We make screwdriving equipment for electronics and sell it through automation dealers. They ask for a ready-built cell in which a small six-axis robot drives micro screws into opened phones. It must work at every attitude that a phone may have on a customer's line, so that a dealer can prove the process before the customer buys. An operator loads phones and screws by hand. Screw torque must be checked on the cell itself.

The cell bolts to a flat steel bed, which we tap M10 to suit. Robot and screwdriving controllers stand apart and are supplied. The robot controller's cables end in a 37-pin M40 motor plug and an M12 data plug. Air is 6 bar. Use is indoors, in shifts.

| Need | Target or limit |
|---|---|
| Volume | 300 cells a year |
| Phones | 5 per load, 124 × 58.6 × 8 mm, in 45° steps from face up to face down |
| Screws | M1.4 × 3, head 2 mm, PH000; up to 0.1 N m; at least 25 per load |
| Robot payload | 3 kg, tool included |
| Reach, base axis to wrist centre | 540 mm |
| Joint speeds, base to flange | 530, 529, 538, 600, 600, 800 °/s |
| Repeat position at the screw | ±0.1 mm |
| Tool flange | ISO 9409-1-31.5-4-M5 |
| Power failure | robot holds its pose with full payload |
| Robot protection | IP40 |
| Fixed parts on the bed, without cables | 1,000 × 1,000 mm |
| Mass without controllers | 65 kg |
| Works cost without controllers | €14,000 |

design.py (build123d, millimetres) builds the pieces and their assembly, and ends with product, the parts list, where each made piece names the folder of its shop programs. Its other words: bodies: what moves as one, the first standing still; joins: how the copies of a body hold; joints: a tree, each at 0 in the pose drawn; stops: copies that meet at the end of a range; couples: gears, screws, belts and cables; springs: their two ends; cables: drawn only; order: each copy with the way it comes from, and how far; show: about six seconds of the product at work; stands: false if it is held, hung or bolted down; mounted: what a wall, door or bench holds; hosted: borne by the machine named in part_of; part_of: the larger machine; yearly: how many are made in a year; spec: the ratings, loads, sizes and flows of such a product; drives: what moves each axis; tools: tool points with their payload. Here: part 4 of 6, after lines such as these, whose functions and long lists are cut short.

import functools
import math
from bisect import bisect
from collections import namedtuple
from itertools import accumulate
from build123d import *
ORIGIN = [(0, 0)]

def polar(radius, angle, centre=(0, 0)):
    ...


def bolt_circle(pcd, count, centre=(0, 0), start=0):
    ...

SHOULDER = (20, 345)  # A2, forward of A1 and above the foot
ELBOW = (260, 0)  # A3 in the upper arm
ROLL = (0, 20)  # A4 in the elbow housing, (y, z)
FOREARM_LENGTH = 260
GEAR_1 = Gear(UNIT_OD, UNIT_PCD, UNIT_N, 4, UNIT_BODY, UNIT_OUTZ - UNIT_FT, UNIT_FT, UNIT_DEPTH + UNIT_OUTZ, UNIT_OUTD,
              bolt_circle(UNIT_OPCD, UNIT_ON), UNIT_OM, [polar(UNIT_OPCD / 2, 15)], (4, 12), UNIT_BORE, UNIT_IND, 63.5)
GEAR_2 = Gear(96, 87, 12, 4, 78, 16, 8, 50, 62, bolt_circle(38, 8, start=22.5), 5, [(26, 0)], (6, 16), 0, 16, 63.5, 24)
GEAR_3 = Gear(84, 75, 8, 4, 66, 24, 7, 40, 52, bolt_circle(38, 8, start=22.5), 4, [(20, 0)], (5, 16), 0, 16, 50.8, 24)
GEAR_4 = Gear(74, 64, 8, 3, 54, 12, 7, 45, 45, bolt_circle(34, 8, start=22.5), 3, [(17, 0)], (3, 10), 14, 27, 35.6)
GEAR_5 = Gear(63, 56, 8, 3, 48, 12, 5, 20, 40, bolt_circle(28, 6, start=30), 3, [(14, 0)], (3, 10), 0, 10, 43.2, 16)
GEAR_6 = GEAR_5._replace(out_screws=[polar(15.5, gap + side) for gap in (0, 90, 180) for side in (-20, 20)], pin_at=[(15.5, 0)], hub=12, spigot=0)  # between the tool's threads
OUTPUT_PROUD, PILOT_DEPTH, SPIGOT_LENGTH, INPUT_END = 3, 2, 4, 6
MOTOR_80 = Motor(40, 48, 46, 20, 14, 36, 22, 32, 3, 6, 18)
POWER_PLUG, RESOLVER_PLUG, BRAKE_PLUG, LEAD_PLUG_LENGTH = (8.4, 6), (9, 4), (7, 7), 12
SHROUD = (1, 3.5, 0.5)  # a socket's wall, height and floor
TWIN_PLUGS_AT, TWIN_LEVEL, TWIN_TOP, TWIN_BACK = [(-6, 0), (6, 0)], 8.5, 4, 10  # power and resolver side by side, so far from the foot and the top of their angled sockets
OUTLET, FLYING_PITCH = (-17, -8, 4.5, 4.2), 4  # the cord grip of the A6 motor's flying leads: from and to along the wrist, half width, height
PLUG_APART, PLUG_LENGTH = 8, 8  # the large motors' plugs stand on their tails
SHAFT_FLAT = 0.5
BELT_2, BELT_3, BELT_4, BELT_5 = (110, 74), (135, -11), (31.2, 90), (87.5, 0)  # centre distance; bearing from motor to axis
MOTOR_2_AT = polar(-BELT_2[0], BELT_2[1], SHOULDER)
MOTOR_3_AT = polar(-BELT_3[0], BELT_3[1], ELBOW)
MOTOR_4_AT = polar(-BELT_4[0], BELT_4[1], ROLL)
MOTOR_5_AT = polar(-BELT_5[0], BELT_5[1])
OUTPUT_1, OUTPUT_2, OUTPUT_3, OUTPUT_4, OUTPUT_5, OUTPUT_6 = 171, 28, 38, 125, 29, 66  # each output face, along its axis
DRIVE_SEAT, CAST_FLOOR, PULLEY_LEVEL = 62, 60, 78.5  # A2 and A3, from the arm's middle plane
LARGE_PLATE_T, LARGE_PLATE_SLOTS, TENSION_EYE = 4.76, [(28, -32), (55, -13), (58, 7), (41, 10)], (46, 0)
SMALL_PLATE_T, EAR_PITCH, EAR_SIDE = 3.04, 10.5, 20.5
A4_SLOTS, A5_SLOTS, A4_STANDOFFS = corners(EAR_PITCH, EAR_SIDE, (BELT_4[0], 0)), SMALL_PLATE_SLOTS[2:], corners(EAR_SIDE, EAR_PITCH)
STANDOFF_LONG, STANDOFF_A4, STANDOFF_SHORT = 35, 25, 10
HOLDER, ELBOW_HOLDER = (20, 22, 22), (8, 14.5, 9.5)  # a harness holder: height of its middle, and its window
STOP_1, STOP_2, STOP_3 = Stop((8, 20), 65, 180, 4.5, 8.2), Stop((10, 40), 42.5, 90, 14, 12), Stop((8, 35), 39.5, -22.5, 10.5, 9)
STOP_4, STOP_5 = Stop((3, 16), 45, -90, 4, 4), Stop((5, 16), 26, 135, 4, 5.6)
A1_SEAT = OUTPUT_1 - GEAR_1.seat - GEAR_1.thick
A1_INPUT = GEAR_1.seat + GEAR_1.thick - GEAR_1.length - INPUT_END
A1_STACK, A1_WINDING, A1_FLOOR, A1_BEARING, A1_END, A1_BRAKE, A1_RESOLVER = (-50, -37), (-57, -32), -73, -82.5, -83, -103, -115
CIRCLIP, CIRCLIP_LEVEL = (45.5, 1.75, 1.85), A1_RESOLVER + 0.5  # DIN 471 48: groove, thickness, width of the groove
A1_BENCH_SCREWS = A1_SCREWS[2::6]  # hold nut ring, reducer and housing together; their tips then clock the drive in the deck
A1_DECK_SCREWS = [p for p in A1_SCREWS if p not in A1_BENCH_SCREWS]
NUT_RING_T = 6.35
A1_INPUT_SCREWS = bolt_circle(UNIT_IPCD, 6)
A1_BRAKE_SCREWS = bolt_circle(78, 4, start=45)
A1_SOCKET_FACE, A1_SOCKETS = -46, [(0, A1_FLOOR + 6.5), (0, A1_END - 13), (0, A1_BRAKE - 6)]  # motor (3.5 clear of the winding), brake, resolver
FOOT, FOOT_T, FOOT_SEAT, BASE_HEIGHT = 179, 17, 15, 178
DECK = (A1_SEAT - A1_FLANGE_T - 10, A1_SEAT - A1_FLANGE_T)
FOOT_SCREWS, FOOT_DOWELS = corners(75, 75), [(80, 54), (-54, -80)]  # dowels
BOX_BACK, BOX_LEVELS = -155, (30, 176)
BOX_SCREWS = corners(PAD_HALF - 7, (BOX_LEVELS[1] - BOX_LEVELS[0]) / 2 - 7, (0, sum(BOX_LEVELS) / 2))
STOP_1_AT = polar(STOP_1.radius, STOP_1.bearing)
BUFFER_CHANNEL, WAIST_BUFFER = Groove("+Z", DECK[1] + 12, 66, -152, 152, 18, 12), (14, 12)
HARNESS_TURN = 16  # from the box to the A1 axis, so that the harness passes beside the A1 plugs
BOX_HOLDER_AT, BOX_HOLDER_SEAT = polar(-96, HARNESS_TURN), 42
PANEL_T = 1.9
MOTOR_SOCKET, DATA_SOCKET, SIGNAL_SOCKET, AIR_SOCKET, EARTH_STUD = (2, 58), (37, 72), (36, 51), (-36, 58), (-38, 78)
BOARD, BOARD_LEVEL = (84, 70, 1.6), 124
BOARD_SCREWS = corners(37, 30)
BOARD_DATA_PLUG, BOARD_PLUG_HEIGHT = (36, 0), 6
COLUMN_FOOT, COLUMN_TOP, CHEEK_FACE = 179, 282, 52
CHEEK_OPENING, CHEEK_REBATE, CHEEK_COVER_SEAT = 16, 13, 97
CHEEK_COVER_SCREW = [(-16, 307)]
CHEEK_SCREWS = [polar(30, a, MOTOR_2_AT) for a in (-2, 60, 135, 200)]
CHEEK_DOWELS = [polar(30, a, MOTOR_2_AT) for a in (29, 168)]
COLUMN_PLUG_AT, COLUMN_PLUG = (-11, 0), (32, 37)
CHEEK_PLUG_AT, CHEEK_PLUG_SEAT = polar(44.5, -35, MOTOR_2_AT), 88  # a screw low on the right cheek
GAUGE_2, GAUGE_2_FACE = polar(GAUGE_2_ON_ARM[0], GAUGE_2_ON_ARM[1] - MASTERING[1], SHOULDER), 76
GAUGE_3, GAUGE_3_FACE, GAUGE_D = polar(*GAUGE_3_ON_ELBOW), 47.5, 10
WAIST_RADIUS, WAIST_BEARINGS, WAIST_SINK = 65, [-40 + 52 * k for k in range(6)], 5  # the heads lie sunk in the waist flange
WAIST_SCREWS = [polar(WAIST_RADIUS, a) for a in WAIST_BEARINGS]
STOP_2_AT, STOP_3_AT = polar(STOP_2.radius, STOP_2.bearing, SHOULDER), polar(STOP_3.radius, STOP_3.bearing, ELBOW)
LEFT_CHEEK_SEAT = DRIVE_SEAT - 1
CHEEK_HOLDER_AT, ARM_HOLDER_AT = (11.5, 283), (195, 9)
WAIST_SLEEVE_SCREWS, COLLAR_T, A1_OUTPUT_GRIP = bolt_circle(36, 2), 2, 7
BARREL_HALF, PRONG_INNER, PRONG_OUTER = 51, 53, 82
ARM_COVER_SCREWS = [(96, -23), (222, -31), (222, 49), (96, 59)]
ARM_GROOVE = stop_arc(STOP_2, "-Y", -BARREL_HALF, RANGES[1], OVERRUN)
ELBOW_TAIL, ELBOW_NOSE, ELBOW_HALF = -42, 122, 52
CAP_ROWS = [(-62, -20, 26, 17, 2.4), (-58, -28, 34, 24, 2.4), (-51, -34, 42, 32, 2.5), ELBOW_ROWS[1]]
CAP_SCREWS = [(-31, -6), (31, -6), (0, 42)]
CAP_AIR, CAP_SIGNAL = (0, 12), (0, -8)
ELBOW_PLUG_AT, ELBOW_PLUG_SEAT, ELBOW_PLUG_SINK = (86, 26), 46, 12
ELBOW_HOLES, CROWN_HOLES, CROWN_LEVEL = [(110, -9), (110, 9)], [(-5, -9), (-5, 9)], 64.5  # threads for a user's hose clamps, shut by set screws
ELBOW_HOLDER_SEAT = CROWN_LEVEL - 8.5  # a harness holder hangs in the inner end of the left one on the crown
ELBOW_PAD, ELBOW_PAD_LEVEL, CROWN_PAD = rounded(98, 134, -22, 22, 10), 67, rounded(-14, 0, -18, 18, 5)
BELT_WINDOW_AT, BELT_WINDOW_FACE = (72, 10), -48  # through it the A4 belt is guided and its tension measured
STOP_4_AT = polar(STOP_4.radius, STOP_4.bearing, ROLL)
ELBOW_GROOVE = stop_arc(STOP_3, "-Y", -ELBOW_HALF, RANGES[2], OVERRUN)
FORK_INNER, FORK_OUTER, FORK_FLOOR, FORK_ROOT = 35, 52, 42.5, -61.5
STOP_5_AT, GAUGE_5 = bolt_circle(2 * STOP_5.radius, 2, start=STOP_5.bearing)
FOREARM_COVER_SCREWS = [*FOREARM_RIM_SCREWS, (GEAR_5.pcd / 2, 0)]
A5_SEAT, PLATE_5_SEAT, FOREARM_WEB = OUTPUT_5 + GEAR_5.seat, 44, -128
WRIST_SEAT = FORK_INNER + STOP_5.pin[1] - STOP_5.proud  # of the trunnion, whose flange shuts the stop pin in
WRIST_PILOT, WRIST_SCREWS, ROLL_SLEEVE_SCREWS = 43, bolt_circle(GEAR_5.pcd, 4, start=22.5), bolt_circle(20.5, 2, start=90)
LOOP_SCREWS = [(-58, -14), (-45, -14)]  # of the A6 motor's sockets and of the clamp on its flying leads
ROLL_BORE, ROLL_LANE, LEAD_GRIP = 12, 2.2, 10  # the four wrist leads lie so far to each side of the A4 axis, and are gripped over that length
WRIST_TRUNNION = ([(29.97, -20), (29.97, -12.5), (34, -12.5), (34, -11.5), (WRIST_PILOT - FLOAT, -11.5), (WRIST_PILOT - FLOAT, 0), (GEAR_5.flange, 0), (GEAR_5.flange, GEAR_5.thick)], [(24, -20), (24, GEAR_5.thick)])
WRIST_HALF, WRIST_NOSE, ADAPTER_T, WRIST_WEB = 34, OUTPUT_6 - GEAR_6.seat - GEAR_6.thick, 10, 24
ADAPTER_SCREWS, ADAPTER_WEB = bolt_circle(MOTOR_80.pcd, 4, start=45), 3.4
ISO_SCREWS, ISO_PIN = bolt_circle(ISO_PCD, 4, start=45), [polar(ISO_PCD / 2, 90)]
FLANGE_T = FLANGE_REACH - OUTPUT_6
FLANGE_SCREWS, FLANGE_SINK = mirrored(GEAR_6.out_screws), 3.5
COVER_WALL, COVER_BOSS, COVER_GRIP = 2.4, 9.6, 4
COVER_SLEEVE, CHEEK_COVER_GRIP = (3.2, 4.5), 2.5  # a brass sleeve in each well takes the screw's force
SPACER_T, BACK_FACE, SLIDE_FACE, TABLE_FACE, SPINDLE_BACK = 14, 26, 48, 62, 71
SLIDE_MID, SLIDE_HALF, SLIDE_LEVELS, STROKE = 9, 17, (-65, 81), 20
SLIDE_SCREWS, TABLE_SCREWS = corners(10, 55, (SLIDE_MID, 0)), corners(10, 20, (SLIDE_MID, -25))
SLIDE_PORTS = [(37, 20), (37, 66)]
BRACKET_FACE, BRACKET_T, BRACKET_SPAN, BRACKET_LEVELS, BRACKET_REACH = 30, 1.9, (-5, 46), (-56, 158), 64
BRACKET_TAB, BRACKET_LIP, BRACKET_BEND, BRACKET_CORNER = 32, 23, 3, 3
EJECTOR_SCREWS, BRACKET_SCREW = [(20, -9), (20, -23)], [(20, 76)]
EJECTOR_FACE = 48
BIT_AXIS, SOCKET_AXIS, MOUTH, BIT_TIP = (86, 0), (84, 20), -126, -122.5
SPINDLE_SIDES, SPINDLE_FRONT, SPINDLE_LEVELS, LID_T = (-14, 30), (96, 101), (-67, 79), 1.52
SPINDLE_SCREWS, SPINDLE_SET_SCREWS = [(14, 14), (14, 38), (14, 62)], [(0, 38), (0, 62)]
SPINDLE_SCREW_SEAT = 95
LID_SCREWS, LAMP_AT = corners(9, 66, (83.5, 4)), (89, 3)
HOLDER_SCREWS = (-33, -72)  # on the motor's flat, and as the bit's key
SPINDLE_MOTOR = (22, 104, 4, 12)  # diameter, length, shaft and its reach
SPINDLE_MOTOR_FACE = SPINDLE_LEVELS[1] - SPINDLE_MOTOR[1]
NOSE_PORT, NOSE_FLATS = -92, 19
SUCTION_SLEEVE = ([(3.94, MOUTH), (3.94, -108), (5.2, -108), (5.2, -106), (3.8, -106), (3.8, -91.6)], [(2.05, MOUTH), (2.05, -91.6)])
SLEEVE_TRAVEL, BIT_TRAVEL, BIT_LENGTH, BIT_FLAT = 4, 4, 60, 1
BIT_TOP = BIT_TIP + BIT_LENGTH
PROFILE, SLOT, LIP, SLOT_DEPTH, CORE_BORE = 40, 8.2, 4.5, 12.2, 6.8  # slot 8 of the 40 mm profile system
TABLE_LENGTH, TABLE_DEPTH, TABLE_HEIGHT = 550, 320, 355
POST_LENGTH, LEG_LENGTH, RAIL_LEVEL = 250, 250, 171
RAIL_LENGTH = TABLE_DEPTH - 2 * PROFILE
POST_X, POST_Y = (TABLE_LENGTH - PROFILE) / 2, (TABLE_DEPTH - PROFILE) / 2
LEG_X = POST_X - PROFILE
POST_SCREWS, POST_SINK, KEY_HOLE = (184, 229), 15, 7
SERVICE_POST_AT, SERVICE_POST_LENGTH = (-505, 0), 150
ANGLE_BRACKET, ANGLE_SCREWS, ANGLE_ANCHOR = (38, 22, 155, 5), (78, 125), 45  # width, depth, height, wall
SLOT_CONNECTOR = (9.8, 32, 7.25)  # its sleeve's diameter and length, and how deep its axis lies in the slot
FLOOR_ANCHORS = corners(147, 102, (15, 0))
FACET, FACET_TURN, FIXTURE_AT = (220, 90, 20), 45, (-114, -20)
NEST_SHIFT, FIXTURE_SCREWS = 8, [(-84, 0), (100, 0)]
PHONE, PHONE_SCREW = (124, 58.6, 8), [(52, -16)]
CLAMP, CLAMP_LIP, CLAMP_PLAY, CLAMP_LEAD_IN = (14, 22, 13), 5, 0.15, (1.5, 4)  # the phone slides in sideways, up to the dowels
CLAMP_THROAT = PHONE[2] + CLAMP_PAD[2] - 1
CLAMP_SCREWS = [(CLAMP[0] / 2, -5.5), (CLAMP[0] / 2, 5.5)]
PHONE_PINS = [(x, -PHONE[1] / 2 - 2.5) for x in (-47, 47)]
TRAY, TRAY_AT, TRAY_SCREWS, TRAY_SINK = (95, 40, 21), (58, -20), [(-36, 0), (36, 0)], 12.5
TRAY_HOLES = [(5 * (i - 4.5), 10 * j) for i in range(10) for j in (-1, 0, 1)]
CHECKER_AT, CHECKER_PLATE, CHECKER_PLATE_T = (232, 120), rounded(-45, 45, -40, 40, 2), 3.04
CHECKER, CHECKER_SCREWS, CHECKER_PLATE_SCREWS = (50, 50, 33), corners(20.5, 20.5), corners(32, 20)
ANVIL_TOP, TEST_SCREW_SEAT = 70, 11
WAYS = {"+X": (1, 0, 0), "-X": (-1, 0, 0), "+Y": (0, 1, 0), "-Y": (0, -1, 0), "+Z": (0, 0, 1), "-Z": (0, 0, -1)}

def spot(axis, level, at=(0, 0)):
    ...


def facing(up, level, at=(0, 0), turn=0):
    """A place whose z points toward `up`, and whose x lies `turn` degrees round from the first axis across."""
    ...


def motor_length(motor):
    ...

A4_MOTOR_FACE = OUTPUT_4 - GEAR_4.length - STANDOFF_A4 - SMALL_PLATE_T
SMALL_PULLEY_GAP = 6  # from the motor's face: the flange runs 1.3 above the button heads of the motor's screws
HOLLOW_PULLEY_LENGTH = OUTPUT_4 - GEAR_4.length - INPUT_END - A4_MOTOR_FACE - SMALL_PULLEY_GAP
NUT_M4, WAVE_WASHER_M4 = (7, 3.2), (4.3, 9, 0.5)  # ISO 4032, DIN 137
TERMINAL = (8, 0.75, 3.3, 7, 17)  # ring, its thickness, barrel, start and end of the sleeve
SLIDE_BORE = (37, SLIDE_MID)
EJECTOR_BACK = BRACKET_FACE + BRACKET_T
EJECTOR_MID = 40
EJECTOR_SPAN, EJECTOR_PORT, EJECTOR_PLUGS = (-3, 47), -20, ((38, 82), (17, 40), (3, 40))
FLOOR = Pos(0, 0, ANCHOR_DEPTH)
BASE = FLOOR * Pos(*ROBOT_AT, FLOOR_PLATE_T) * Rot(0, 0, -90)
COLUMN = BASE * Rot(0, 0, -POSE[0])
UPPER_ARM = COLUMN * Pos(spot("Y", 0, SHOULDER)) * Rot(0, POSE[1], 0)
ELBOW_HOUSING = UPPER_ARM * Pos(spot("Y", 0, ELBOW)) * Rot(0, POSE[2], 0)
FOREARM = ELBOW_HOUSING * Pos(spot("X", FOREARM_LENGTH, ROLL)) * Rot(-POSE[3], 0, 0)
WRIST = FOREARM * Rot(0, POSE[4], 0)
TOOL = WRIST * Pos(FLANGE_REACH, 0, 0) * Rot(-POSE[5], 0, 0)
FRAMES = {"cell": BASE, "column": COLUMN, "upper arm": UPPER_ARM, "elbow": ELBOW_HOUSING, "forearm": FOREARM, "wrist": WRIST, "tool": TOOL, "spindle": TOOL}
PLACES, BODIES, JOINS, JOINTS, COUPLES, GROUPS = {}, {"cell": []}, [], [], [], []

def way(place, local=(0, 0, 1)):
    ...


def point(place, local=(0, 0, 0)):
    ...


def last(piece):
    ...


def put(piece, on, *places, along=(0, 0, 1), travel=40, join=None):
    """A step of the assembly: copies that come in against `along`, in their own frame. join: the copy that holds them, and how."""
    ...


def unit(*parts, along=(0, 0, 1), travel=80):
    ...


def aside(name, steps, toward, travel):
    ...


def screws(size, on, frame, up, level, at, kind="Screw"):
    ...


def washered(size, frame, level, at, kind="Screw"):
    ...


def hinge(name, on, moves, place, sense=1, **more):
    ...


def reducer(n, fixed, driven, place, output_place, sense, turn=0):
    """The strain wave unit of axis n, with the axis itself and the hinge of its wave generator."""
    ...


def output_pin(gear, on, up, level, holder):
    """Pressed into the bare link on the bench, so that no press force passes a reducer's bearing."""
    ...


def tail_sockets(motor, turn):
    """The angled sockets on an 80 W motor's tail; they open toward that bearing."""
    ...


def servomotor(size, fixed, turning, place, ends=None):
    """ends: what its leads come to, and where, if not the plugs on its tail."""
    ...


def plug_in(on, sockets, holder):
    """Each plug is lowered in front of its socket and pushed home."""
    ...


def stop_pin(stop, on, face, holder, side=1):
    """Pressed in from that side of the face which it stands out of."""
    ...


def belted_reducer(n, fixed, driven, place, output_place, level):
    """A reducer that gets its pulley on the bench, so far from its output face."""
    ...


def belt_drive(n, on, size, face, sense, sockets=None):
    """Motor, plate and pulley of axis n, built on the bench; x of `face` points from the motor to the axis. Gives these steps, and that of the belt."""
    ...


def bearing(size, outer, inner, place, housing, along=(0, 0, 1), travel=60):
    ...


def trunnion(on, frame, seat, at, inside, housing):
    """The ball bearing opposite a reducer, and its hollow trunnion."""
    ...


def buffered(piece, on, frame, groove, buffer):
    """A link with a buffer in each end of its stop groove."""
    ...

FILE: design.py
def socket(piece, on, place, panel):
    return [put(piece, on, place), put(piece + " nut", on, place * Pos(0, 0, -panel), along=(0, 0, -1), travel=8)]


A1_DRIVE = BASE * Pos(0, 0, A1_SEAT)
A1_PORTS = [A1_DRIVE * facing("-X", A1_SOCKET_FACE, at, 180) for at in A1_SOCKETS]


def waist_steps():
    seat, shaft, below = A1_DRIVE, "Rotor shaft-1", (0, 0, -1)
    rotor = [put("Rotor shaft", "A1 input", seat), put("A1 rotor", "A1 input", seat, join=(shaft, "glue"))]
    stator = [put("Motor housing", "cell", seat), put("Lead guard", "cell", seat, travel=90, join=("Motor housing-1", "glue")), put("A1 motor socket", "cell", A1_PORTS[0]),
              put("A1 stator", "cell", seat, travel=70, join=("Motor housing-1", "glue"))]  # its six wires are first crimped to the socket's, and sleeved
    flange = [put("Waist flange", "column", COLUMN), output_pin(GEAR_1, "column", "-Z", OUTPUT_1, "Waist flange-1"), stop_pin(STOP_1, "column", COLUMN * facing("-Z", OUTPUT_1, STOP_1_AT), "Waist flange-1")]
    drive = [reducer(1, "cell", "column", seat, COLUMN * Pos(0, 0, A1_SEAT), -1), *aside("A1 rotor", rotor, way(BASE, below), 20),
             put("Screw M3x8", "A1 input", *[seat * facing("-Z", A1_INPUT - 4, p) for p in A1_INPUT_SCREWS], travel=85),
             put("O-ring 90", "cell", seat * Pos(0, 0, -0.95), along=below, travel=115), *aside("A1 stator", stator, way(BASE, below), 115),
             put("Nut ring", "cell", seat * Pos(0, 0, GEAR_1.thick)), screws("M4x30", "cell", seat, "+Z", GEAR_1.thick + NUT_RING_T, A1_BENCH_SCREWS),
             unit(*[(f"Bearing 6810 {ring} ring", on, seat * Pos(0, 0, A1_BEARING)) for ring, on in (("outer", "cell"), ("inner", "A1 input"))], along=below),  # pressed on by its inner ring
             unit(("A1 brake", "cell", seat), ("A1 brake disc", "A1 input", seat), along=below), unit(("A1 resolver stator", "cell", seat), ("A1 resolver rotor", "A1 input", seat), along=below),
             screws("M3x40", "cell", seat, "-Z", A1_RESOLVER, A1_BRAKE_SCREWS), put("Circlip 48", "A1 input", seat * Pos(0, 0, CIRCLIP_LEVEL), along=below, travel=12, join=(shaft, "snap")),
             *aside("waist flange", flange, way(BASE), 40),
             screws("M4x12", "column", COLUMN, "+Z", OUTPUT_1 + A1_OUTPUT_GRIP, GEAR_1.out_screws),
             put("Waist sleeve", "column", COLUMN * Pos(0, 0, COLUMN_FOOT), travel=150), screws("M3x6", "column", COLUMN, "+Z", COLUMN_FOOT + COLLAR_T, WAIST_SLEEVE_SCREWS, "Button screw"),
             put("Column", "column", COLUMN), screws("M5x12", "column", COLUMN, "-Z", OUTPUT_1 + WAIST_SINK, WAIST_SCREWS) | {"travel": 40}]
    JOINS.append(["Bearing 6810 inner ring-1", shaft, "press"])
    JOINS.append(["A1 resolver rotor-1", shaft, "glue"])  # retaining compound, all round its bore and on the flat
    strips = [BASE * Pos(0, 0, DECK[1] + WAIST_BUFFER[1] / 2) * Rot(turn, 0, 0) for turn in (0, 180)]
    buffers = put("Waist buffer", "cell", *strips, join=("Base-1", "glue"))  # at their round ends only, so that the rest can shorten
    return [put("Base", "cell", BASE), buffers, put("Stop slider", "cell", BASE),
            *aside("waist", drive, way(BASE), 150), screws("M4x30", "cell", BASE, "-Z", DECK[0], A1_DECK_SCREWS)]


A2_MOTOR = COLUMN * facing("+Y", DRIVE_SEAT, MOTOR_2_AT, BELT_2[1])
A3_MOTOR = UPPER_ARM * facing("+Y", DRIVE_SEAT, MOTOR_3_AT, BELT_3[1])
A4_MOTOR = ELBOW_HOUSING * facing("+X", A4_MOTOR_FACE, MOTOR_4_AT, BELT_4[1])
A5_MOTOR = FOREARM * facing("+Y", PLATE_5_SEAT, MOTOR_5_AT, BELT_5[1])
A6_MOTOR = WRIST * facing("+X", WRIST_NOSE - ADAPTER_T)
# The A4 motor is plugged under the elbow cap, the A5 motor and the flying leads of the A6 motor under the forearm's left cover.
A4_SOCKETS, A5_SOCKETS = tail_sockets(A4_MOTOR, -90), tail_sockets(A5_MOTOR, 180)
A6_SCREW, A6_CLAMP = (FOREARM * facing("-X", x, (-WRIST_SEAT - TWIN_LEVEL, z), -90) for x, z in LOOP_SCREWS)
A6_SOCKETS = A6_SCREW * Pos(0, 0, TWIN_BACK / 2)
A6_OUTLET = WRIST * facing("-Y", -MOTOR_80.flats / 2)


def shoulder_steps():
    steps = [*belted_reducer(2, "column", "upper arm", COLUMN * facing("+Y", OUTPUT_2, SHOULDER), UPPER_ARM * facing("+Y", OUTPUT_2), PULLEY_LEVEL - OUTPUT_2),
             screws("M4x16", "column", COLUMN, "-Y", OUTPUT_2 + GEAR_2.seat, bolt_circle(GEAR_2.pcd, GEAR_2.screws, SHOULDER))]
    motor, belt = belt_drive(2, "column", "400 W", A2_MOTOR, 1)
    cheek = [put("Left cheek", "column", COLUMN), stop_pin(STOP_2, "column", COLUMN * facing("+Y", -CHEEK_FACE, STOP_2_AT), "Left cheek-1")]
    arm = [*buffered("Upper arm", "upper arm", UPPER_ARM, ARM_GROOVE, "Shoulder buffer"), output_pin(GEAR_2, "upper arm", "+Y", OUTPUT_2, "Upper arm-1")]
    return steps + [*aside("A2 motor", motor, way(A2_MOTOR), 170), screws("M4x12", "column", A2_MOTOR, "+Z", LARGE_PLATE_T, LARGE_PLATE_SLOTS), belt,
                    *aside("upper arm", arm, way(UPPER_ARM, (0, -1, 0)), 40), screws("M5x16", "upper arm", UPPER_ARM, "-Y", OUTPUT_2 - 8, GEAR_2.out_screws),
                    put("Dowel 5x16", "column", *[COLUMN * facing("-Y", 8 - CHEEK_FACE, p) for p in CHEEK_DOWELS], join=("Column-1", "press")),
                    *aside("left cheek", cheek, way(COLUMN, (0, -1, 0)), 40), screws("M5x20", "column", COLUMN, "-Y", -DRIVE_SEAT, CHEEK_SCREWS),
                    *trunnion("column", COLUMN, LEFT_CHEEK_SEAT, SHOULDER, "upper arm", "Upper arm-1")]

def elbow_steps():
    housing = [*buffered("Elbow housing", "elbow", ELBOW_HOUSING, ELBOW_GROOVE, "Elbow buffer"), output_pin(GEAR_3, "elbow", "+Y", OUTPUT_3, "Elbow housing-1"),
               put("Elbow holder", "elbow", ELBOW_HOUSING * facing("-Z", ELBOW_HOLDER_SEAT, CROWN_HOLES[0], 90)) | {"path": [way(ELBOW_HOUSING, move) for move in ((0, 0, -40), (-70, 0, 0))]}]
    steps = [*aside("elbow", housing, way(ELBOW_HOUSING), 130),
             *belted_reducer(3, "upper arm", "elbow", UPPER_ARM * facing("+Y", OUTPUT_3, ELBOW), ELBOW_HOUSING * facing("+Y", OUTPUT_3), PULLEY_LEVEL - OUTPUT_3),
             screws("M4x14", "upper arm", UPPER_ARM, "+Y", DRIVE_SEAT + GEAR_3.thick, bolt_circle(GEAR_3.pcd, GEAR_3.screws, ELBOW)),
             screws("M4x12", "elbow", ELBOW_HOUSING, "-Y", OUTPUT_3 - 6, GEAR_3.out_screws),
             *trunnion("upper arm", UPPER_ARM, DRIVE_SEAT, ELBOW, "elbow", "Elbow housing-1"),
             stop_pin(STOP_3, "upper arm", UPPER_ARM * facing("+Y", -PRONG_INNER, STOP_3_AT), "Upper arm-1", -1)]
    motor, belt = belt_drive(3, "upper arm", "200 W", A3_MOTOR, 1)
    return steps + [*aside("A3 motor", motor, way(A3_MOTOR), 150), screws("M4x12", "upper arm", A3_MOTOR, "+Z", LARGE_PLATE_T, LARGE_PLATE_SLOTS), belt]


def roll_steps():
    gear = ELBOW_HOUSING * facing("-X", OUTPUT_4, ROLL)
    hub = gear * Pos(0, 0, GEAR_4.length + INPUT_END)
    steps = [*aside("A4 reducer", [reducer(4, "elbow", "forearm", gear, FOREARM * facing("-X", OUTPUT_4 - FOREARM_LENGTH), 1), put("Hollow pulley", "A4 input", hub),
                                   screws("M3x20", "A4 input", hub, "+Z", HOLLOW_PULLEY_LENGTH, bolt_circle(GEAR_4.hub - 6.5, 3)),
                                   put("Standoff 25", "elbow", *[gear * Pos(*p, GEAR_4.length) for p in A4_STANDOFFS])], way(gear, (0, 0, -1)), 90),
             screws("M3x14", "elbow", gear, "-Z", GEAR_4.seat, bolt_circle(GEAR_4.pcd, GEAR_4.screws))]
    motor, belt = belt_drive(4, "elbow", "80 W", A4_MOTOR, -1, A4_SOCKETS)
    rear = way(A4_MOTOR, (0, 0, -1))  # the belt is hung on the hollow pulley first; the motor's pulley then enters it by its open end
    return steps + [{"put": belt["put"], "from": rear, "travel": 120}, *aside("A4 motor", motor, rear, 125), screws("M3x8", "elbow", A4_MOTOR, "-Z", 0, A4_SLOTS),
                    put("Belt window plug", "elbow", ELBOW_HOUSING * facing("-Y", BELT_WINDOW_FACE, BELT_WINDOW_AT), join=("Elbow housing-1", "press")),
                    stop_pin(STOP_4, "elbow", ELBOW_HOUSING * facing("+X", ELBOW_NOSE, STOP_4_AT), "Elbow housing-1"),
                    *aside("forearm", [put("Forearm", "forearm", FOREARM), output_pin(GEAR_4, "forearm", "-X", OUTPUT_4 - FOREARM_LENGTH, "Forearm-1")], way(FOREARM, (1, 0, 0)), 40),
                    screws("M3x12", "forearm", FOREARM, "+X", FOREARM_WEB, GEAR_4.out_screws),
                    put("Roll sleeve", "forearm", FOREARM * facing("+X", FOREARM_WEB), travel=170), screws("M3x6", "forearm", FOREARM, "+X", FOREARM_WEB + COLLAR_T, ROLL_SLEEVE_SCREWS, "Button screw"),
                    put("Lead grip", "forearm", FOREARM * facing("+X", FOREARM_WEB + COLLAR_T), travel=170, join=("Roll sleeve-1", "press")),  # the harness is drawn in up to here first
                    put("Forearm plug", "forearm", FOREARM * facing("+X", FORK_ROOT - 1), join=("Forearm-1", "press"))]


def wrist_steps():
    left, face = FOREARM * facing("-Y", -WRIST_SEAT), A5_SEAT + GEAR_5.thick
    steps = [*aside("wrist", [put("Wrist housing", "wrist", WRIST), output_pin(GEAR_5, "wrist", "+Y", OUTPUT_5, "Wrist housing-1")], way(WRIST, (1, 0, 0)), 100),
             *belted_reducer(5, "forearm", "wrist", FOREARM * facing("+Y", OUTPUT_5), WRIST * facing("+Y", OUTPUT_5), PLATE_5_SEAT + SMALL_PULLEY_GAP - OUTPUT_5),
             screws("M3x10", "forearm", FOREARM, "+Y", face, bolt_circle(GEAR_5.pcd, GEAR_5.screws)[1:]),
             screws("M3x10", "wrist", WRIST, "-Y", WRIST_WEB, GEAR_5.out_screws),
             stop_pin(STOP_5, "forearm", FOREARM * facing("+Y", -FORK_INNER, STOP_5_AT), "Forearm-1", -1),
             bearing(6806, "wrist", "forearm", left * Pos(0, 0, WRIST_TRUNNION[0][0][1]), "Wrist housing-1"), put("Wrist trunnion", "forearm", left),
             screws("M3x12", "forearm", left, "+Z", GEAR_5.thick, WRIST_SCREWS, "Button screw"), put("Trunnion bush", "forearm", left * Pos(0, 0, GEAR_5.thick), join=("Wrist trunnion-1", "press")),
             put("Standoff 6", "forearm", FOREARM * facing("+Y", face, FOREARM_COVER_SCREWS[-1]))]
    motor, belt = belt_drive(5, "forearm", "80 W", A5_MOTOR, 1, A5_SOCKETS)
    steps += [*aside("A5 motor", motor, way(A5_MOTOR), 100), screws("M3x8", "forearm", A5_MOTOR, "+Z", SMALL_PLATE_T, A5_SLOTS), belt]
    drive = [servomotor("80 W", "wrist", "A6 input", A6_MOTOR, ("outlet", A6_OUTLET)), put("Motor adapter", "wrist", A6_MOTOR), screws("M3x8", "wrist", A6_MOTOR, "+Z", ADAPTER_WEB, ADAPTER_SCREWS),
             put("O-ring 48", "wrist", A6_MOTOR * Pos(0, 0, ADAPTER_T - 0.65)), reducer(6, "wrist", "tool", WRIST * facing("-X", OUTPUT_6), TOOL * facing("-X", -FLANGE_T), 1)]
    JOINS.append(["A6 wave generator-1", last("80 W motor rotor"), "glue"])  # retaining compound; the flat carries the torque
    return steps + [*aside("A6 drive", drive, way(A6_MOTOR), 100), screws("M3x20", "wrist", WRIST, "+X", OUTPUT_6 - GEAR_6.seat, bolt_circle(GEAR_6.pcd, GEAR_6.screws)),
                    *aside("tool flange", [put("Tool flange", "tool", TOOL * facing("+X", 0)), output_pin(GEAR_6, "tool", "-X", -FLANGE_T, "Tool flange-1")], way(TOOL, (1, 0, 0)), 40),
                    screws("M3x12", "tool", TOOL, "+X", -FLANGE_SINK, FLANGE_SCREWS)]


def harness_steps():
    """The leads come with their plugs on. Those of the A6 motor are passed out through the wrist trunnion, sockets first, before its drive goes in."""
    return [put("A1 motor plug", "cell", A1_PORTS[0]), put("Brake plug", "cell", A1_PORTS[1], travel=50, join=("A1 brake-1", "snap")),
            put("Resolver plug", "cell", A1_PORTS[2], travel=50, join=("A1 resolver stator-1", "snap")),
            *plug_in("elbow", A4_SOCKETS, "80 W motor sockets-1"), *plug_in("forearm", A5_SOCKETS, "80 W motor sockets-2"),
            put("A6 sockets", "forearm", A6_SOCKETS, along=(0, 1, 0)), put("Twin clamp", "forearm", A6_CLAMP, along=(0, 1, 0)),
            screws("M3x20", "forearm", FOREARM, "-Y", -WRIST_SEAT - TWIN_LEVEL - TWIN_TOP, LOOP_SCREWS, "Button screw"), *plug_in("forearm", A6_SOCKETS, "A6 sockets-1")]


def sleeved(piece, on, place, up, rim, at, grip=COVER_GRIP):
    return [put(piece, on, place), put(f"Cover sleeve {grip}", on, *[place * facing(up, rim, p) for p in at], travel=25, join=(last(piece), "press"))]


def cover(piece, on, place, side, rim, at, screw, grip=COVER_GRIP):
    up = "+Y" if side > 0 else "-Y"
    return [*aside("cover", sleeved(piece, on, place, up, side * rim, at, grip), way(place, WAYS[up]), 40), screws(screw, on, place, up, side * (rim + grip), at)]


PANEL = BASE * facing("+X", BOX_BACK - PANEL_T)
EARTH_TERMINAL = PANEL * Pos(*EARTH_STUD, PANEL_T + NUT_M4[1])
BOARD_PLACE = BASE * facing("+X", BOX_BACK + STANDOFF_SHORT, (0, BOARD_LEVEL))


def cover_steps():
    posts = [(u, BOARD_LEVEL + v) for u, v in BOARD_SCREWS]
    panel = [put("Connector plate", "cell", PANEL), put("Board spacer", "cell", *[PANEL * Pos(*p, PANEL_T) for p in posts]), screws("M3x6", "cell", PANEL, "-Z", 0, posts, "Button screw"),
             put("Resolver board", "cell", BOARD_PLACE), screws("M3x6", "cell", BOARD_PLACE, "+Z", BOARD[2], BOARD_SCREWS, "Button screw")]
    for piece, at in (("Motor socket", MOTOR_SOCKET), ("Data socket", DATA_SOCKET), ("Signal socket", SIGNAL_SOCKET), ("Air coupling", AIR_SOCKET)):
        panel += socket(piece, "cell", PANEL * facing("-Z", 0, at), PANEL_T)
    panel += [screws("M4x12", "cell", PANEL, "-Z", 0, [EARTH_STUD]), put("Nut M4", "cell", PANEL * Pos(*EARTH_STUD, PANEL_T)),
              unit(("Earth terminal", "cell", EARTH_TERMINAL), ("Terminal sleeve", "cell", EARTH_TERMINAL)),
              put("Wave washer M4", "cell", EARTH_TERMINAL * Pos(0, 0, TERMINAL[1])), put("Nut M4", "cell", EARTH_TERMINAL * Pos(0, 0, TERMINAL[1] + WAVE_WASHER_M4[2]))]
    cap = sleeved("Elbow cap", "elbow", ELBOW_HOUSING, "-X", ELBOW_TAIL, CAP_SCREWS)
    for piece, at in (("Signal socket", CAP_SIGNAL), ("Air coupling", CAP_AIR)):
        cap += socket(piece, "elbow", ELBOW_HOUSING * facing("-X", CAP_ROWS[0][0], at), COVER_WALL)
    steps = [put("Connector box", "cell", BASE, along=(-1, 0, 0)), put("Harness holder", "cell", BASE * facing("+Z", BOX_HOLDER_SEAT, BOX_HOLDER_AT, HARNESS_TURN)) | {"path": [[0, 0, 6], way(BASE, (-80, 0, 0))]},
             put("Harness holder", "column", COLUMN * facing("-Y", -DRIVE_SEAT, CHEEK_HOLDER_AT, 82), travel=50), put("Harness holder", "upper arm", UPPER_ARM * facing("-Y", -DRIVE_SEAT, ARM_HOLDER_AT, -8), travel=50),
             *aside("connector panel", panel, way(BASE, (-1, 0, 0)), 40), screws("M4x80", "cell", PANEL, "-Z", 0, BOX_SCREWS),
             *[screws("M3x3", "elbow", ELBOW_HOUSING, "+Z", level - 0.5, at, "Set screw") for level, at in ((ELBOW_PAD_LEVEL, ELBOW_HOLES), (CROWN_LEVEL, CROWN_HOLES))],
             put("Column plug", "column", COLUMN * Pos(*COLUMN_PLUG_AT, COLUMN_TOP - 1.5), travel=6, join=("Column-1", "press")),
             *aside("elbow cap", cap, way(ELBOW_HOUSING, (-1, 0, 0)), 40), screws("M3x10", "elbow", ELBOW_HOUSING, "-X", ELBOW_TAIL - COVER_GRIP, CAP_SCREWS),
             screws("M5x6", "elbow", ELBOW_HOUSING, "+Y", ELBOW_PLUG_SEAT, [ELBOW_PLUG_AT], "Button screw"), screws("M5x6", "column", COLUMN, "+Y", GAUGE_2_FACE, [GAUGE_2], "Button screw"),
             screws("M5x6", "elbow", ELBOW_HOUSING, "+Y", GAUGE_3_FACE, [GAUGE_3], "Button screw"), screws("M5x6", "column", COLUMN, "+Y", CHEEK_PLUG_SEAT, [CHEEK_PLUG_AT], "Button screw")]
    for hand, up, side in (("Right", "+Y", 1), ("Left", "-Y", -1)):
        steps += [put("Standoff 35", "column", COLUMN * facing(up, side * DRIVE_SEAT, CHEEK_COVER_SCREW[0]), travel=50),
                  *cover(f"{hand} cheek cover", "column", COLUMN, side, CHEEK_COVER_SEAT, CHEEK_COVER_SCREW, "M3x8", CHEEK_COVER_GRIP),
                  *cover(f"{hand} arm cover", "upper arm", UPPER_ARM, side, PRONG_OUTER, ARM_COVER_SCREWS, "M3x10"),
                  *cover("Forearm cover", "forearm", FOREARM * Rot(90 - 90 * side, 0, 0), 1, FORK_OUTER, FOREARM_COVER_SCREWS, "M3x8")]
    return steps


SPINDLE = TOOL * Pos(*BIT_AXIS, 0)
SPRING_SEAT = SPINDLE * Pos(0, 0, SUCTION_SLEEVE[0][3][1])
BIT_SEAT = SPINDLE * Pos(0, 0, BIT_TOP)
SPINDLE_SOCKET = TOOL * Pos(*SOCKET_AXIS, SPINDLE_LEVELS[1])
NOSE_ELBOW = SPINDLE * facing("-Y", -7, (0, NOSE_PORT), 90)
VACUUM_ELBOW = TOOL * facing("+X", EJECTOR_SPAN[1], (EJECTOR_MID, EJECTOR_PORT), 90)
SUPPLY_ELBOW = TOOL * facing("-X", EJECTOR_SPAN[0], (EJECTOR_MID, EJECTOR_PORT), 50)
SLIDE_ELBOWS = [TOOL * facing("-Y", SLIDE_MID - SLIDE_HALF, p, turn) for p, turn in zip(SLIDE_PORTS, (70, 90))]
LAMP = TOOL * facing("+Y", SPINDLE_SIDES[1] - 1, LAMP_AT)


def tool_steps():
    out, below, motor = (1, 0, 0), (0, 0, -1), SPINDLE * Pos(0, 0, SPINDLE_MOTOR_FACE)
    JOINTS.append({"name": "feed", "type": "slide", "on": "tool", "moves": "spindle", "at": point(TOOL, (*SLIDE_BORE, 0)), "axis": way(TOOL), "range": [0, STROKE]})
    JOINTS.append({"name": "sleeve", "type": "slide", "on": "spindle", "moves": "sleeve", "at": point(SPRING_SEAT), "axis": way(TOOL), "range": [0, SLEEVE_TRAVEL], "holds_by": "load"})
    hinge("bit", "spindle", "bit", motor, -1)
    JOINTS.append({"name": "bit float", "type": "slide", "on": "bit", "moves": "blade", "at": point(BIT_SEAT), "axis": way(TOOL), "range": [0, BIT_TRAVEL], "holds_by": "load"})
    holder = [put("Bit holder", "bit", SPINDLE), bearing(688, "spindle", "bit", SPINDLE * Pos(0, 0, SPINDLE_LEVELS[0] + 11), "Spindle housing-1"),
              put("Bit spring", "bit", BIT_SEAT, along=below), put("Bit", "blade", SPINDLE, along=below),
              put("Set screw M2.5x3", "bit", SPINDLE * facing("+Y", BIT_FLAT + 3.1, (0, HOLDER_SCREWS[1])), join=("Bit holder-1", "glue"))]  # set in thread locker, a quarter turn off the bit's flat
    spindle = [put("Spindle housing", "spindle", TOOL), *aside("bit holder", holder, way(TOOL, below), 60),
               unit(("Spindle motor", "spindle", motor), ("Spindle motor shaft", "bit", motor), travel=130),
               screws("M3x3", "spindle", TOOL, "+X", BIT_AXIS[0] + SPINDLE_MOTOR[0] / 2 + 2.98, SPINDLE_SET_SCREWS, "Set screw"),
               put("Set screw M2.5x3", "bit", SPINDLE * facing("+Y", SPINDLE_MOTOR[2] / 2 - SHAFT_FLAT + 3, (0, HOLDER_SCREWS[0]))),
               *aside("nose", [put("Nose", "spindle", SPINDLE), put("Sleeve spring", "spindle", SPRING_SEAT, along=below), put("Suction sleeve", "sleeve", SPINDLE, along=below),
                               put("Nose bush", "spindle", SPINDLE, along=below, join=("Nose-1", "press"))], way(TOOL, below), 80),
               put("White elbow", "spindle", NOSE_ELBOW), put("Lead bush", "spindle", TOOL * Pos(*SOCKET_AXIS, 0), join=("Spindle housing-1", "glue")),
               unit(*[(part, "spindle", SPINDLE_SOCKET) for part in ("Spindle socket", "Spindle plug", "Plug boot")]),
               *aside("lid", [put("Spindle lid", "spindle", TOOL * facing("-Y", SPINDLE_SIDES[1] + LID_T)), put("Lamp", "spindle", LAMP, along=below, join=("Spindle lid-1", "glue"))], way(LAMP), 20),
               screws("M2x6", "spindle", TOOL, "+Y", SPINDLE_SIDES[1] + LID_T, LID_SCREWS, "Countersunk screw")]
    JOINS.append(["Bearing 688 inner ring-1", "Bit holder-1", "press"])
    spacer = [put("Tool spacer", "tool", TOOL * facing("+X", 0)), put("Dowel 5x24", "tool", TOOL * facing("+X", -6, ISO_PIN[0]), join=("Tool spacer-1", "press"))]
    return [*aside("spacer", spacer, way(TOOL, out), 40), put("Back plate", "tool", TOOL, along=out),
            screws("M5x25", "tool", TOOL, "+X", BACK_FACE - 8, ISO_SCREWS),
            unit(("Slide body", "tool", TOOL), ("Slide table", "spindle", TOOL), along=out), screws("M4x20", "tool", TOOL, "-X", SPACER_T, SLIDE_SCREWS),
            put("Spindle plate", "spindle", TOOL, along=out), screws("M4x10", "spindle", TOOL, "+X", SPINDLE_BACK - 5, TABLE_SCREWS),
            put("Valve bracket", "tool", TOOL, along=(0, 1, 0)), screws("M3x8", "tool", TOOL, "+Y", EJECTOR_BACK, BRACKET_SCREW),
            unit(*[(part, "tool", TOOL) for part in ("Ejector", "Ejector valves", "Vacuum switch", "Switch plug", "Filter bowl")], along=(0, 1, 0), travel=10) | {"path": [way(TOOL, (0, 6, 0)), way(TOOL, (70, 0, 0))]},
            screws("M3x25", "tool", TOOL, "+Y", EJECTOR_FACE, EJECTOR_SCREWS), *[put("Black elbow", "tool", place, travel=8) for place in (VACUUM_ELBOW, SUPPLY_ELBOW, *SLIDE_ELBOWS)],
            *aside("spindle", spindle, way(TOOL, out), 40), screws("M3x30", "spindle", TOOL, "+X", SPINDLE_SCREW_SEAT, SPINDLE_SCREWS),
            put("Cable tie", "tool", *[TOOL * Pos(0, 0, BRACKET_LEVELS[1] - BRACKET_TAB / 2 + z) for z in (-5, 5)], join=("Valve bracket-1", "tie")) | {"in_place": "tied"}]


def slot_nuts(d, frame, up, face, at, turn=0):
    return put(f"Slot nut M{d}", "cell", *[frame * facing(up, face, p, turn) * Pos(0, 0, -LIP) for p in at], along=(1, 0, 0), travel=TABLE_LENGTH)


def slot_connector(end, side):
    """In the slot on that side, along x, of a strut; z of `end` points into the strut."""
    return put("Slot connector", "cell", end * Pos(side * (PROFILE / 2 - SLOT_CONNECTOR[2]), 0, 0), along=(0, 0, -1))


def floor_bracket(post, turn):
    """The bracket on that side of a post; gives its steps and its place."""
    place = post * Rot(0, 0, turn) * Pos(PROFILE / 2, 0, 0)
    holes = [(0, z) for z in ANGLE_SCREWS]
    return [slot_nuts(8, place, "+X", 0, holes, 90), put("Floor bracket", "cell", place, along=(1, 0, 0)), screws("M8x16", "cell", place, "+X", ANGLE_BRACKET[3], holes, "Button screw")], place


def table_steps():
    steps, anchors, holes = [], [], [(0, z) for z in POST_SCREWS]
    for end in (FLOOR, FLOOR * Rot(0, 0, 180)):
        rail = end * facing("+Y", -RAIL_LENGTH / 2, (POST_X, RAIL_LEVEL))
        frame = [put("Rail", "cell", rail), screws("M8x20", "cell", rail, "-Z", -LIP, ORIGIN, "Button screw"), screws("M8x20", "cell", rail, "+Z", RAIL_LENGTH + LIP, ORIGIN, "Button screw")]
        frame += [slot_connector(end * facing(up, side * RAIL_LENGTH / 2, (POST_X, RAIL_LEVEL), 90), 1) for up, side in (("-Y", 1), ("+Y", -1))]
        for side in (1, -1):
            post, leg = end * Pos(POST_X, side * POST_Y, 0), end * Pos(LEG_X, side * POST_Y, TABLE_HEIGHT - PROFILE - LEG_LENGTH)
            head = [screws("M8x20", "cell", leg, "+Z", LEG_LENGTH + LIP, ORIGIN, "Button screw"), *[slot_connector(leg * facing("-Z", LEG_LENGTH), x) for x in (1, -1)]]
            frame += [put("Post", "cell", post, travel=POST_LENGTH),
                      *aside("leg", [put("Leg", "cell", leg), slot_nuts(6, post, "+X", -PROFILE / 2, holes, 90), *head], way(end, (-1, 0, 0)), 30),
                      screws("M6x35", "cell", post, "+X", PROFILE / 2 - POST_SINK, holes)]
            more, place = floor_bracket(post, 90 * side)
            frame += [*more, put("Post cap", "cell", post * Pos(0, 0, POST_LENGTH), travel=20, join=(last("Post"), "press"))]
            anchors.append(point(place, (ANGLE_ANCHOR, 0, 0))[:2])
        steps += aside("side frame", frame, way(end, (1, 0, 0)), 100)
    service = FLOOR * Pos(*SERVICE_POST_AT, 0)
    post = put("Service post", "cell", service)
    more, place = floor_bracket(service, 0)
    anchors.append(point(place, (ANGLE_ANCHOR, 0, 0))[:2])
    tops = [FLOOR * Pos(0, side * TABLE_DEPTH / 4, TABLE_HEIGHT - PROFILE / 2) for side in (-1, 1)]
    steps = [put("Table top", "cell", tops[0]), put("Table top", "cell", tops[1] * Rot(0, 0, 180)), *steps]
    for d, centre, at in ((8, FIXTURE_AT, FIXTURE_SCREWS), (6, TRAY_AT, TRAY_SCREWS), (6, CHECKER_AT, CHECKER_PLATE_SCREWS)):
        steps.append(slot_nuts(d, FLOOR * Pos(*centre, 0), "+Z", TABLE_HEIGHT, at))
    steps += [put("Table cap", "cell", top * Rot(0, 0, end) * facing("+X", TABLE_LENGTH / 2), join=(f"Table top-{k + 1}", "press")) for k, top in enumerate(tops) for end in (0, 180)]
    return [*aside("table", steps, [0, -1, 0], 300), post, *more, *washered("M10x25", FLOOR, 10, anchors, "Anchor screw")]


APOTHEM = FACET[0] / 2 / math.tan(math.radians(FACET_TURN / 2))
FACETS = [FLOOR * Pos(*FIXTURE_AT, TABLE_HEIGHT + APOTHEM) * Rot(0, k * FACET_TURN, 0) * Pos(0, 0, -APOTHEM) for k in range(5)]
MITRES = [place * Pos(-FACET[0] / 2, 0, 0) * Rot(0, FACET_TURN / 2, 0) * Pos(0, 0, FACET[2] / math.cos(math.radians(FACET_TURN / 2))) for place in FACETS[:-1]]
SENSOR = FLOOR * Pos(*CHECKER_AT, TABLE_HEIGHT + CHECKER_PLATE_T)


def fixture_steps():
    kinds, shifts = ["Foot facet", *["Middle facet"] * 3, "Top facet"], (NEST_SHIFT, 0, 0, 0, -NEST_SHIFT)
    frame = [put(kind, "cell", place, along=(0, -1, 0), travel=100) for kind, place in zip(kinds, FACETS)]
    names = [step["put"][0] for step in frame]
    JOINS.extend([a, b, "weld"] for a, b in zip(names, names[1:]))  # TIG all round each mitre, ground flush on the outside
    frame += [put("Weld bead", "cell", place, travel=10, join=(name, "weld")) for name, place in zip(names, MITRES)]
    for name, place, shift in zip(names, FACETS, shifts):
        nest = place * Pos(shift, 0, FACET[2])
        clamps = [nest * Rot(0, 0, turn) * Pos(PHONE[0] / 2 + CLAMP_PLAY, 0, 0) for turn in (0, 180)]
        frame += [put("Dowel 5x16", "cell", *[nest * Pos(*p, -7) for p in PHONE_PINS], travel=20, join=(name, "press")),
                  unit(*[(part, "cell", nest) for part in ("Phone shell", "Phone works", "Phone shields")], travel=20)]
        for clamp in clamps:
            padded = [put("Phone clamp", "cell", clamp), put("Clamp pad", "cell", clamp * Pos(0, 0, CLAMP_THROAT), along=(0, 0, -1), join=(last("Phone clamp"), "glue"))]
            frame += [*aside("clamp", padded, way(clamp), 15), screws("M4x20", "cell", clamp, "+Z", CLAMP[2], CLAMP_SCREWS)]
    tray, checker = FLOOR * Pos(*TRAY_AT, TABLE_HEIGHT), FLOOR * Pos(*CHECKER_AT, TABLE_HEIGHT)
    return [*aside("fixture", frame, [0, 0, 1], 30), screws("M8x30", "cell", FACETS[0], "+Z", FACET[2], FIXTURE_SCREWS),
            put("Screw tray", "cell", tray), *washered("M6x20", tray, TRAY[2] - TRAY_SINK, TRAY_SCREWS),
            put("Micro screw", "cell", *[tray * Pos(*p, TRAY[2]) for p in TRAY_HOLES], travel=5, join=("Screw tray-1", "rests")),
            put("Checker plate", "cell", checker), *washered("M6x16", checker, CHECKER_PLATE_T, CHECKER_PLATE_SCREWS),
            put("Checker foot", "cell", *[SENSOR * Pos(*p, 0) for p in CHECKER_SCREWS], travel=10),
            unit(*[(part, "cell", SENSOR) for part in ("Torque checker", "Checker anvil", "Checker lamp", "Checker plug")]), screws("M3x35", "cell", SENSOR, "+Z", CHECKER[2] - 1, CHECKER_SCREWS),
            put("Rundown adapter", "cell", SENSOR * Pos(0, 0, ANVIL_TOP), join=("Checker anvil-1", "rests")), put("Test screw", "cell", SENSOR * Pos(0, 0, ANVIL_TOP + TEST_SCREW_SEAT), travel=6)]


# Screws and set screws in the arm and the tool get medium thread locker, but for the covers', which go in dry: it would craze the ABS.
ARM_STEPS = waist_steps() + shoulder_steps() + elbow_steps() + roll_steps() + wrist_steps() + harness_steps() + cover_steps()
ORDER = [put("Floor plate", "cell", BASE), *washered("M10x25", BASE, 0, FLOOR_ANCHORS, "Anchor screw"),
         put("Dowel 6x16", "cell", *[BASE * Pos(*p, -9) for p in FOOT_DOWELS], join=("Floor plate-1", "press")),
         *aside("arm", ARM_STEPS, [0, 0, 1], 40), *[step | {"path": [[0, 0, 30], way(BASE, (0, 2 * y, 0))]} for x, y in FOOT_SCREWS for step in washered("M8x25", BASE, FOOT_SEAT, [(x, y)])],
         put("Motor plug", "cell", PANEL * facing("-Z", 0, MOTOR_SOCKET)), put("Data plug", "cell", PANEL * facing("-Z", 0, DATA_SOCKET)), *table_steps(), *fixture_steps(), *tool_steps()]


# ================================================================ harness and hoses
EARTH, POWER, FEEDBACK, SIGNAL, VALVE, AIR = "green yellow plastic", "orange plastic", "green plastic", "#a9abab plastic", "black plastic", "#1560e0 plastic"
LANE, HANGING = 5, 150  # from lead to lead in the harness; the radius of a line that hangs free
# Screened torsion leads with ETFE cores, 600 V for the motors, laid in grease. They fill 35 % of the waist sleeve and 45 % of the roll sleeve.
LARGE_LEAD = 5.5  # 4 x 0.5 mm2 (1.4 over the insulation) and a brake pair of 0.2 mm2
SMALL_LEAD = 4.5  # 6 x 0.2 mm2 (1.05), or eight unscreened for the user's signals
THIN_LEAD = 3.5  # four pairs of 0.08 mm2 (0.65) for a resolver and its motor's thermal protector, or fewer and thicker cores
STATOR_WIRE, PROTECTOR_WIRE = 1.4, 1.05
# Between their clamps the leads have 475 to 625 mm for the 175 degrees of A4, and about 350 mm for the 120 of A5: 280 to 370 degrees a metre,
# of which coil and loop take a part by bending.
COIL_SIDES, COIL_LEVELS, COIL_TURNS, COIL_PITCH = (-20.5, 24), (14.5, ELBOW_HOLDER_SEAT - ELBOW_HOLDER[0]), 3, 10.5  # over the A4 motor
RISER = -28  # from the A3 trunnion up to the elbow's holder
WRIST_LOOP = [(-20, -19), (-8, -19), (19, -19), (19, 19), (-104, 28), (-104, 2), (-30, 2), (4, 0)]  # under the forearm's left cover


def on(link, *points):
    return [(link, Vector(point(FRAMES[link], p))) for p in points]


def lane(link, points, offset):
    """The inner corners of a line that keeps beside the given one; `offset` lies across its first stretch."""
    points, offset, out = [Vector(p) for p in points], Vector(offset), []
    for before, here, after in zip(points, points[1:], points[2:]):
        into, away = (here - before).normalized(), (after - here).normalized()
        shift = -offset.dot(away) / (1 + into.dot(away))
        out.append(tuple(here + offset + into * shift))
        offset += (into + away) * shift
    return on(link, *out)


def cable(d, finish, line, radius=0):
    """A cable along (link, corner) pairs, bent to 3.3 diameters or to the radius given."""
    ways = [b - a for (_, a), (_, b) in zip(line, line[1:])]
    radii = [HANGING if radius and link == "cell" else radius or 3.3 * d for link, _ in line[1:]]
    wanted = [0, *(r * math.tan(math.radians(a.get_angle(b)) / 2) + 0.5 for r, a, b in zip(radii, ways, ways[1:])), 0]
    room = [min(1, run.length / (a + b)) for run, a, b in zip(ways, wanted, wanted[1:])]
    through = [(*line[0], ways[0])]
    for k, (link, corner) in enumerate(line[1:-1]):
        reach = wanted[k + 1] * min(room[k:k + 2])
        through += [(link, corner - ways[k].normalized() * reach, ways[k]), (link, corner + ways[k + 1].normalized() * reach, ways[k + 1])]
    through.append((*line[-1], ways[-1]))
    apart = [a for a, b in zip(through, through[1:]) if (b[1] - a[1]).length > 0.1] + through[-1:]
    return {"d": d, "finish": finish, "through": [[link, [round(v, 2) for v in at], [round(v, 4) for v in run.normalized()]] for link, at, run in apart]}

def panel_pin(at, u=0, v=0, reach=16):
    return on("cell", *[(BOX_BACK + 4 + x, at[0] + u, at[1] + v) for x in (0, reach)])


def board_pin(at, reach):
    return on("cell", *[(BOX_BACK + STANDOFF_SHORT + BOARD[2] + BOARD_PLUG_HEIGHT + x, at[0], BOARD_LEVEL + at[1]) for x in (0, reach)])


def trunk(u, v):
    """One of the 4 x 4 lanes: under the A1 drive, up its sleeve, through the left cheek and the A2 trunnion, along the left prong to A3."""
    u, v, level = u * LANE, v * LANE, BOX_HOLDER_SEAT + HOLDER[0]
    under = [(*polar(r, HARNESS_TURN), z) for r, z in ((-130, level), (-107, level), (-77, level), (-52, 12.5), (0, 12.5), (0, 60))]
    return [*lane("cell", under, (*polar(u, HARNESS_TURN + 90), v)),
            *lane("column", [(0, 0, 150), (0, 0, 195), (0, -64, 195), (3, -82, 220), spot("Y", -82, SHOULDER), spot("Y", 0, SHOULDER)], (-v, u, 0)),
            *lane("upper arm", [(0, -82, 0), (0, -15, 0), (62, -18, 10), (150, -82, 15), spot("Y", -82, ELBOW), spot("Y", 0, ELBOW)], (-u, 0, v))]


def tail_plug(link, place, motor, side, reach):
    return [(link, Vector(point(place, (0, side * PLUG_APART, -motor_length(motor) - PLUG_LENGTH - z)))) for z in (reach, 0)]


def plug_end(link, sockets, at, reach, length=LEAD_PLUG_LENGTH + SHROUD[2]):
    return [(link, Vector(point(sockets, (*at, length + z)))) for z in (reach, 0)]


def past_elbow(u, v, *more):
    """Through the A3 trunnion into the elbow housing."""
    return trunk(u, v) + on("elbow", (-3 - v * LANE, RISER + u * LANE, -u * LANE), *more)


def through_holder(u, v, *more):
    """Up the elbow housing's left wall and across under its crown."""
    x, z = CROWN_HOLES[0][0] - (v + 0.5) * LANE, COIL_LEVELS[1] - u * LANE
    return past_elbow(u, v, (x, RISER + u * LANE, z), (x, COIL_SIDES[1] - u * LANE, z), *more)


def through_roll(u, v, sockets, at, spread):
    """Round a slack coil, which winds and unwinds as A4 turns, through the roll sleeve and behind the A5 motor to a plug."""
    (left, right), (low, high), out = COIL_SIDES, COIL_LEVELS, -u * LANE
    start, y, z = CROWN_HOLES[0][0] + 1.5 - (v + 0.5) * LANE, -2 * (v + 1) * ROLL_LANE, 2 * u * ROLL_LANE
    one_turn = [(0.3, right + out, low - out), (0.7, left - out, low - out), (1, left - out, high + out), (1, right + out, high + out)]
    turns = [(start + (k + share) * COIL_PITCH, *p) for k in range(COIL_TURNS) for share, *p in one_turn]
    end, (_, level, side) = turns[-1][0] + 2, point(FOREARM.inverse() * sockets, (*at, 0))
    return [*through_holder(u, v, *turns, (end, right + out, low - 1 - out / 2), (end + 12.5, y, ROLL[1] + z)),
            *on("forearm", (-111.5 + y / 2, y, z), (-110, level, side + spread)), *plug_end("forearm", sockets, at, 0)[1:]]


def flying_lead(at):
    """From the A6 sockets through their clamp, round the slack loop and down the wrist trunnion to the motor."""
    side, level, flank = math.copysign(FLYING_PITCH / 2, -at[0]), -WRIST_SEAT - TWIN_LEVEL, -(MOTOR_80.flats + OUTLET[3]) / 2
    middle = [spot("Y", level, p) for p in WRIST_LOOP] + [spot("Y", 0, WRIST_LOOP[-1])]
    return [*plug_end("forearm", A6_SOCKETS, at, 0, -TWIN_BACK)[1:], *plug_end("forearm", A6_CLAMP, at, 0, -8)[1:], *lane("forearm", middle, (0, 0, side)),
            *on("wrist", (WRIST_LOOP[-1][0], flank, side), (OUTLET[1], flank, side))]


def stator_wires():
    """Three phases and the thermal protector's pair, from the A1 socket round the terminal room to the winding; the socket's shell earths the housing."""
    wires = []
    for d, finish, (y, z), radius, end in ((STATOR_WIRE, POWER, (2.5, 1.5), 36, 60), (STATOR_WIRE, POWER, (2.5, -1.5), 35.5, 80), (STATOR_WIRE, POWER, (0, 3), 33.5, 100),
                                           (PROTECTOR_WIRE, FEEDBACK, (-2.5, 1.5), 36, -60), (PROTECTOR_WIRE, FEEDBACK, (-2.5, -1.5), 35.5, -80)):
        level, turns = A1_SEAT + A1_SOCKETS[0][1] + z, range(0, end, 20 if end > 0 else -20)
        arc = [(*polar(radius, 180 - a), level) for a in (*turns[1:], end)]
        wires.append(cable(d, finish, on("cell", (A1_SOCKET_FACE + PANEL_T + 4, y, level), (0.5 - radius, y, level), *arc, (*arc[-1][:2], A1_SEAT + A1_WINDING[0]))))
    return wires
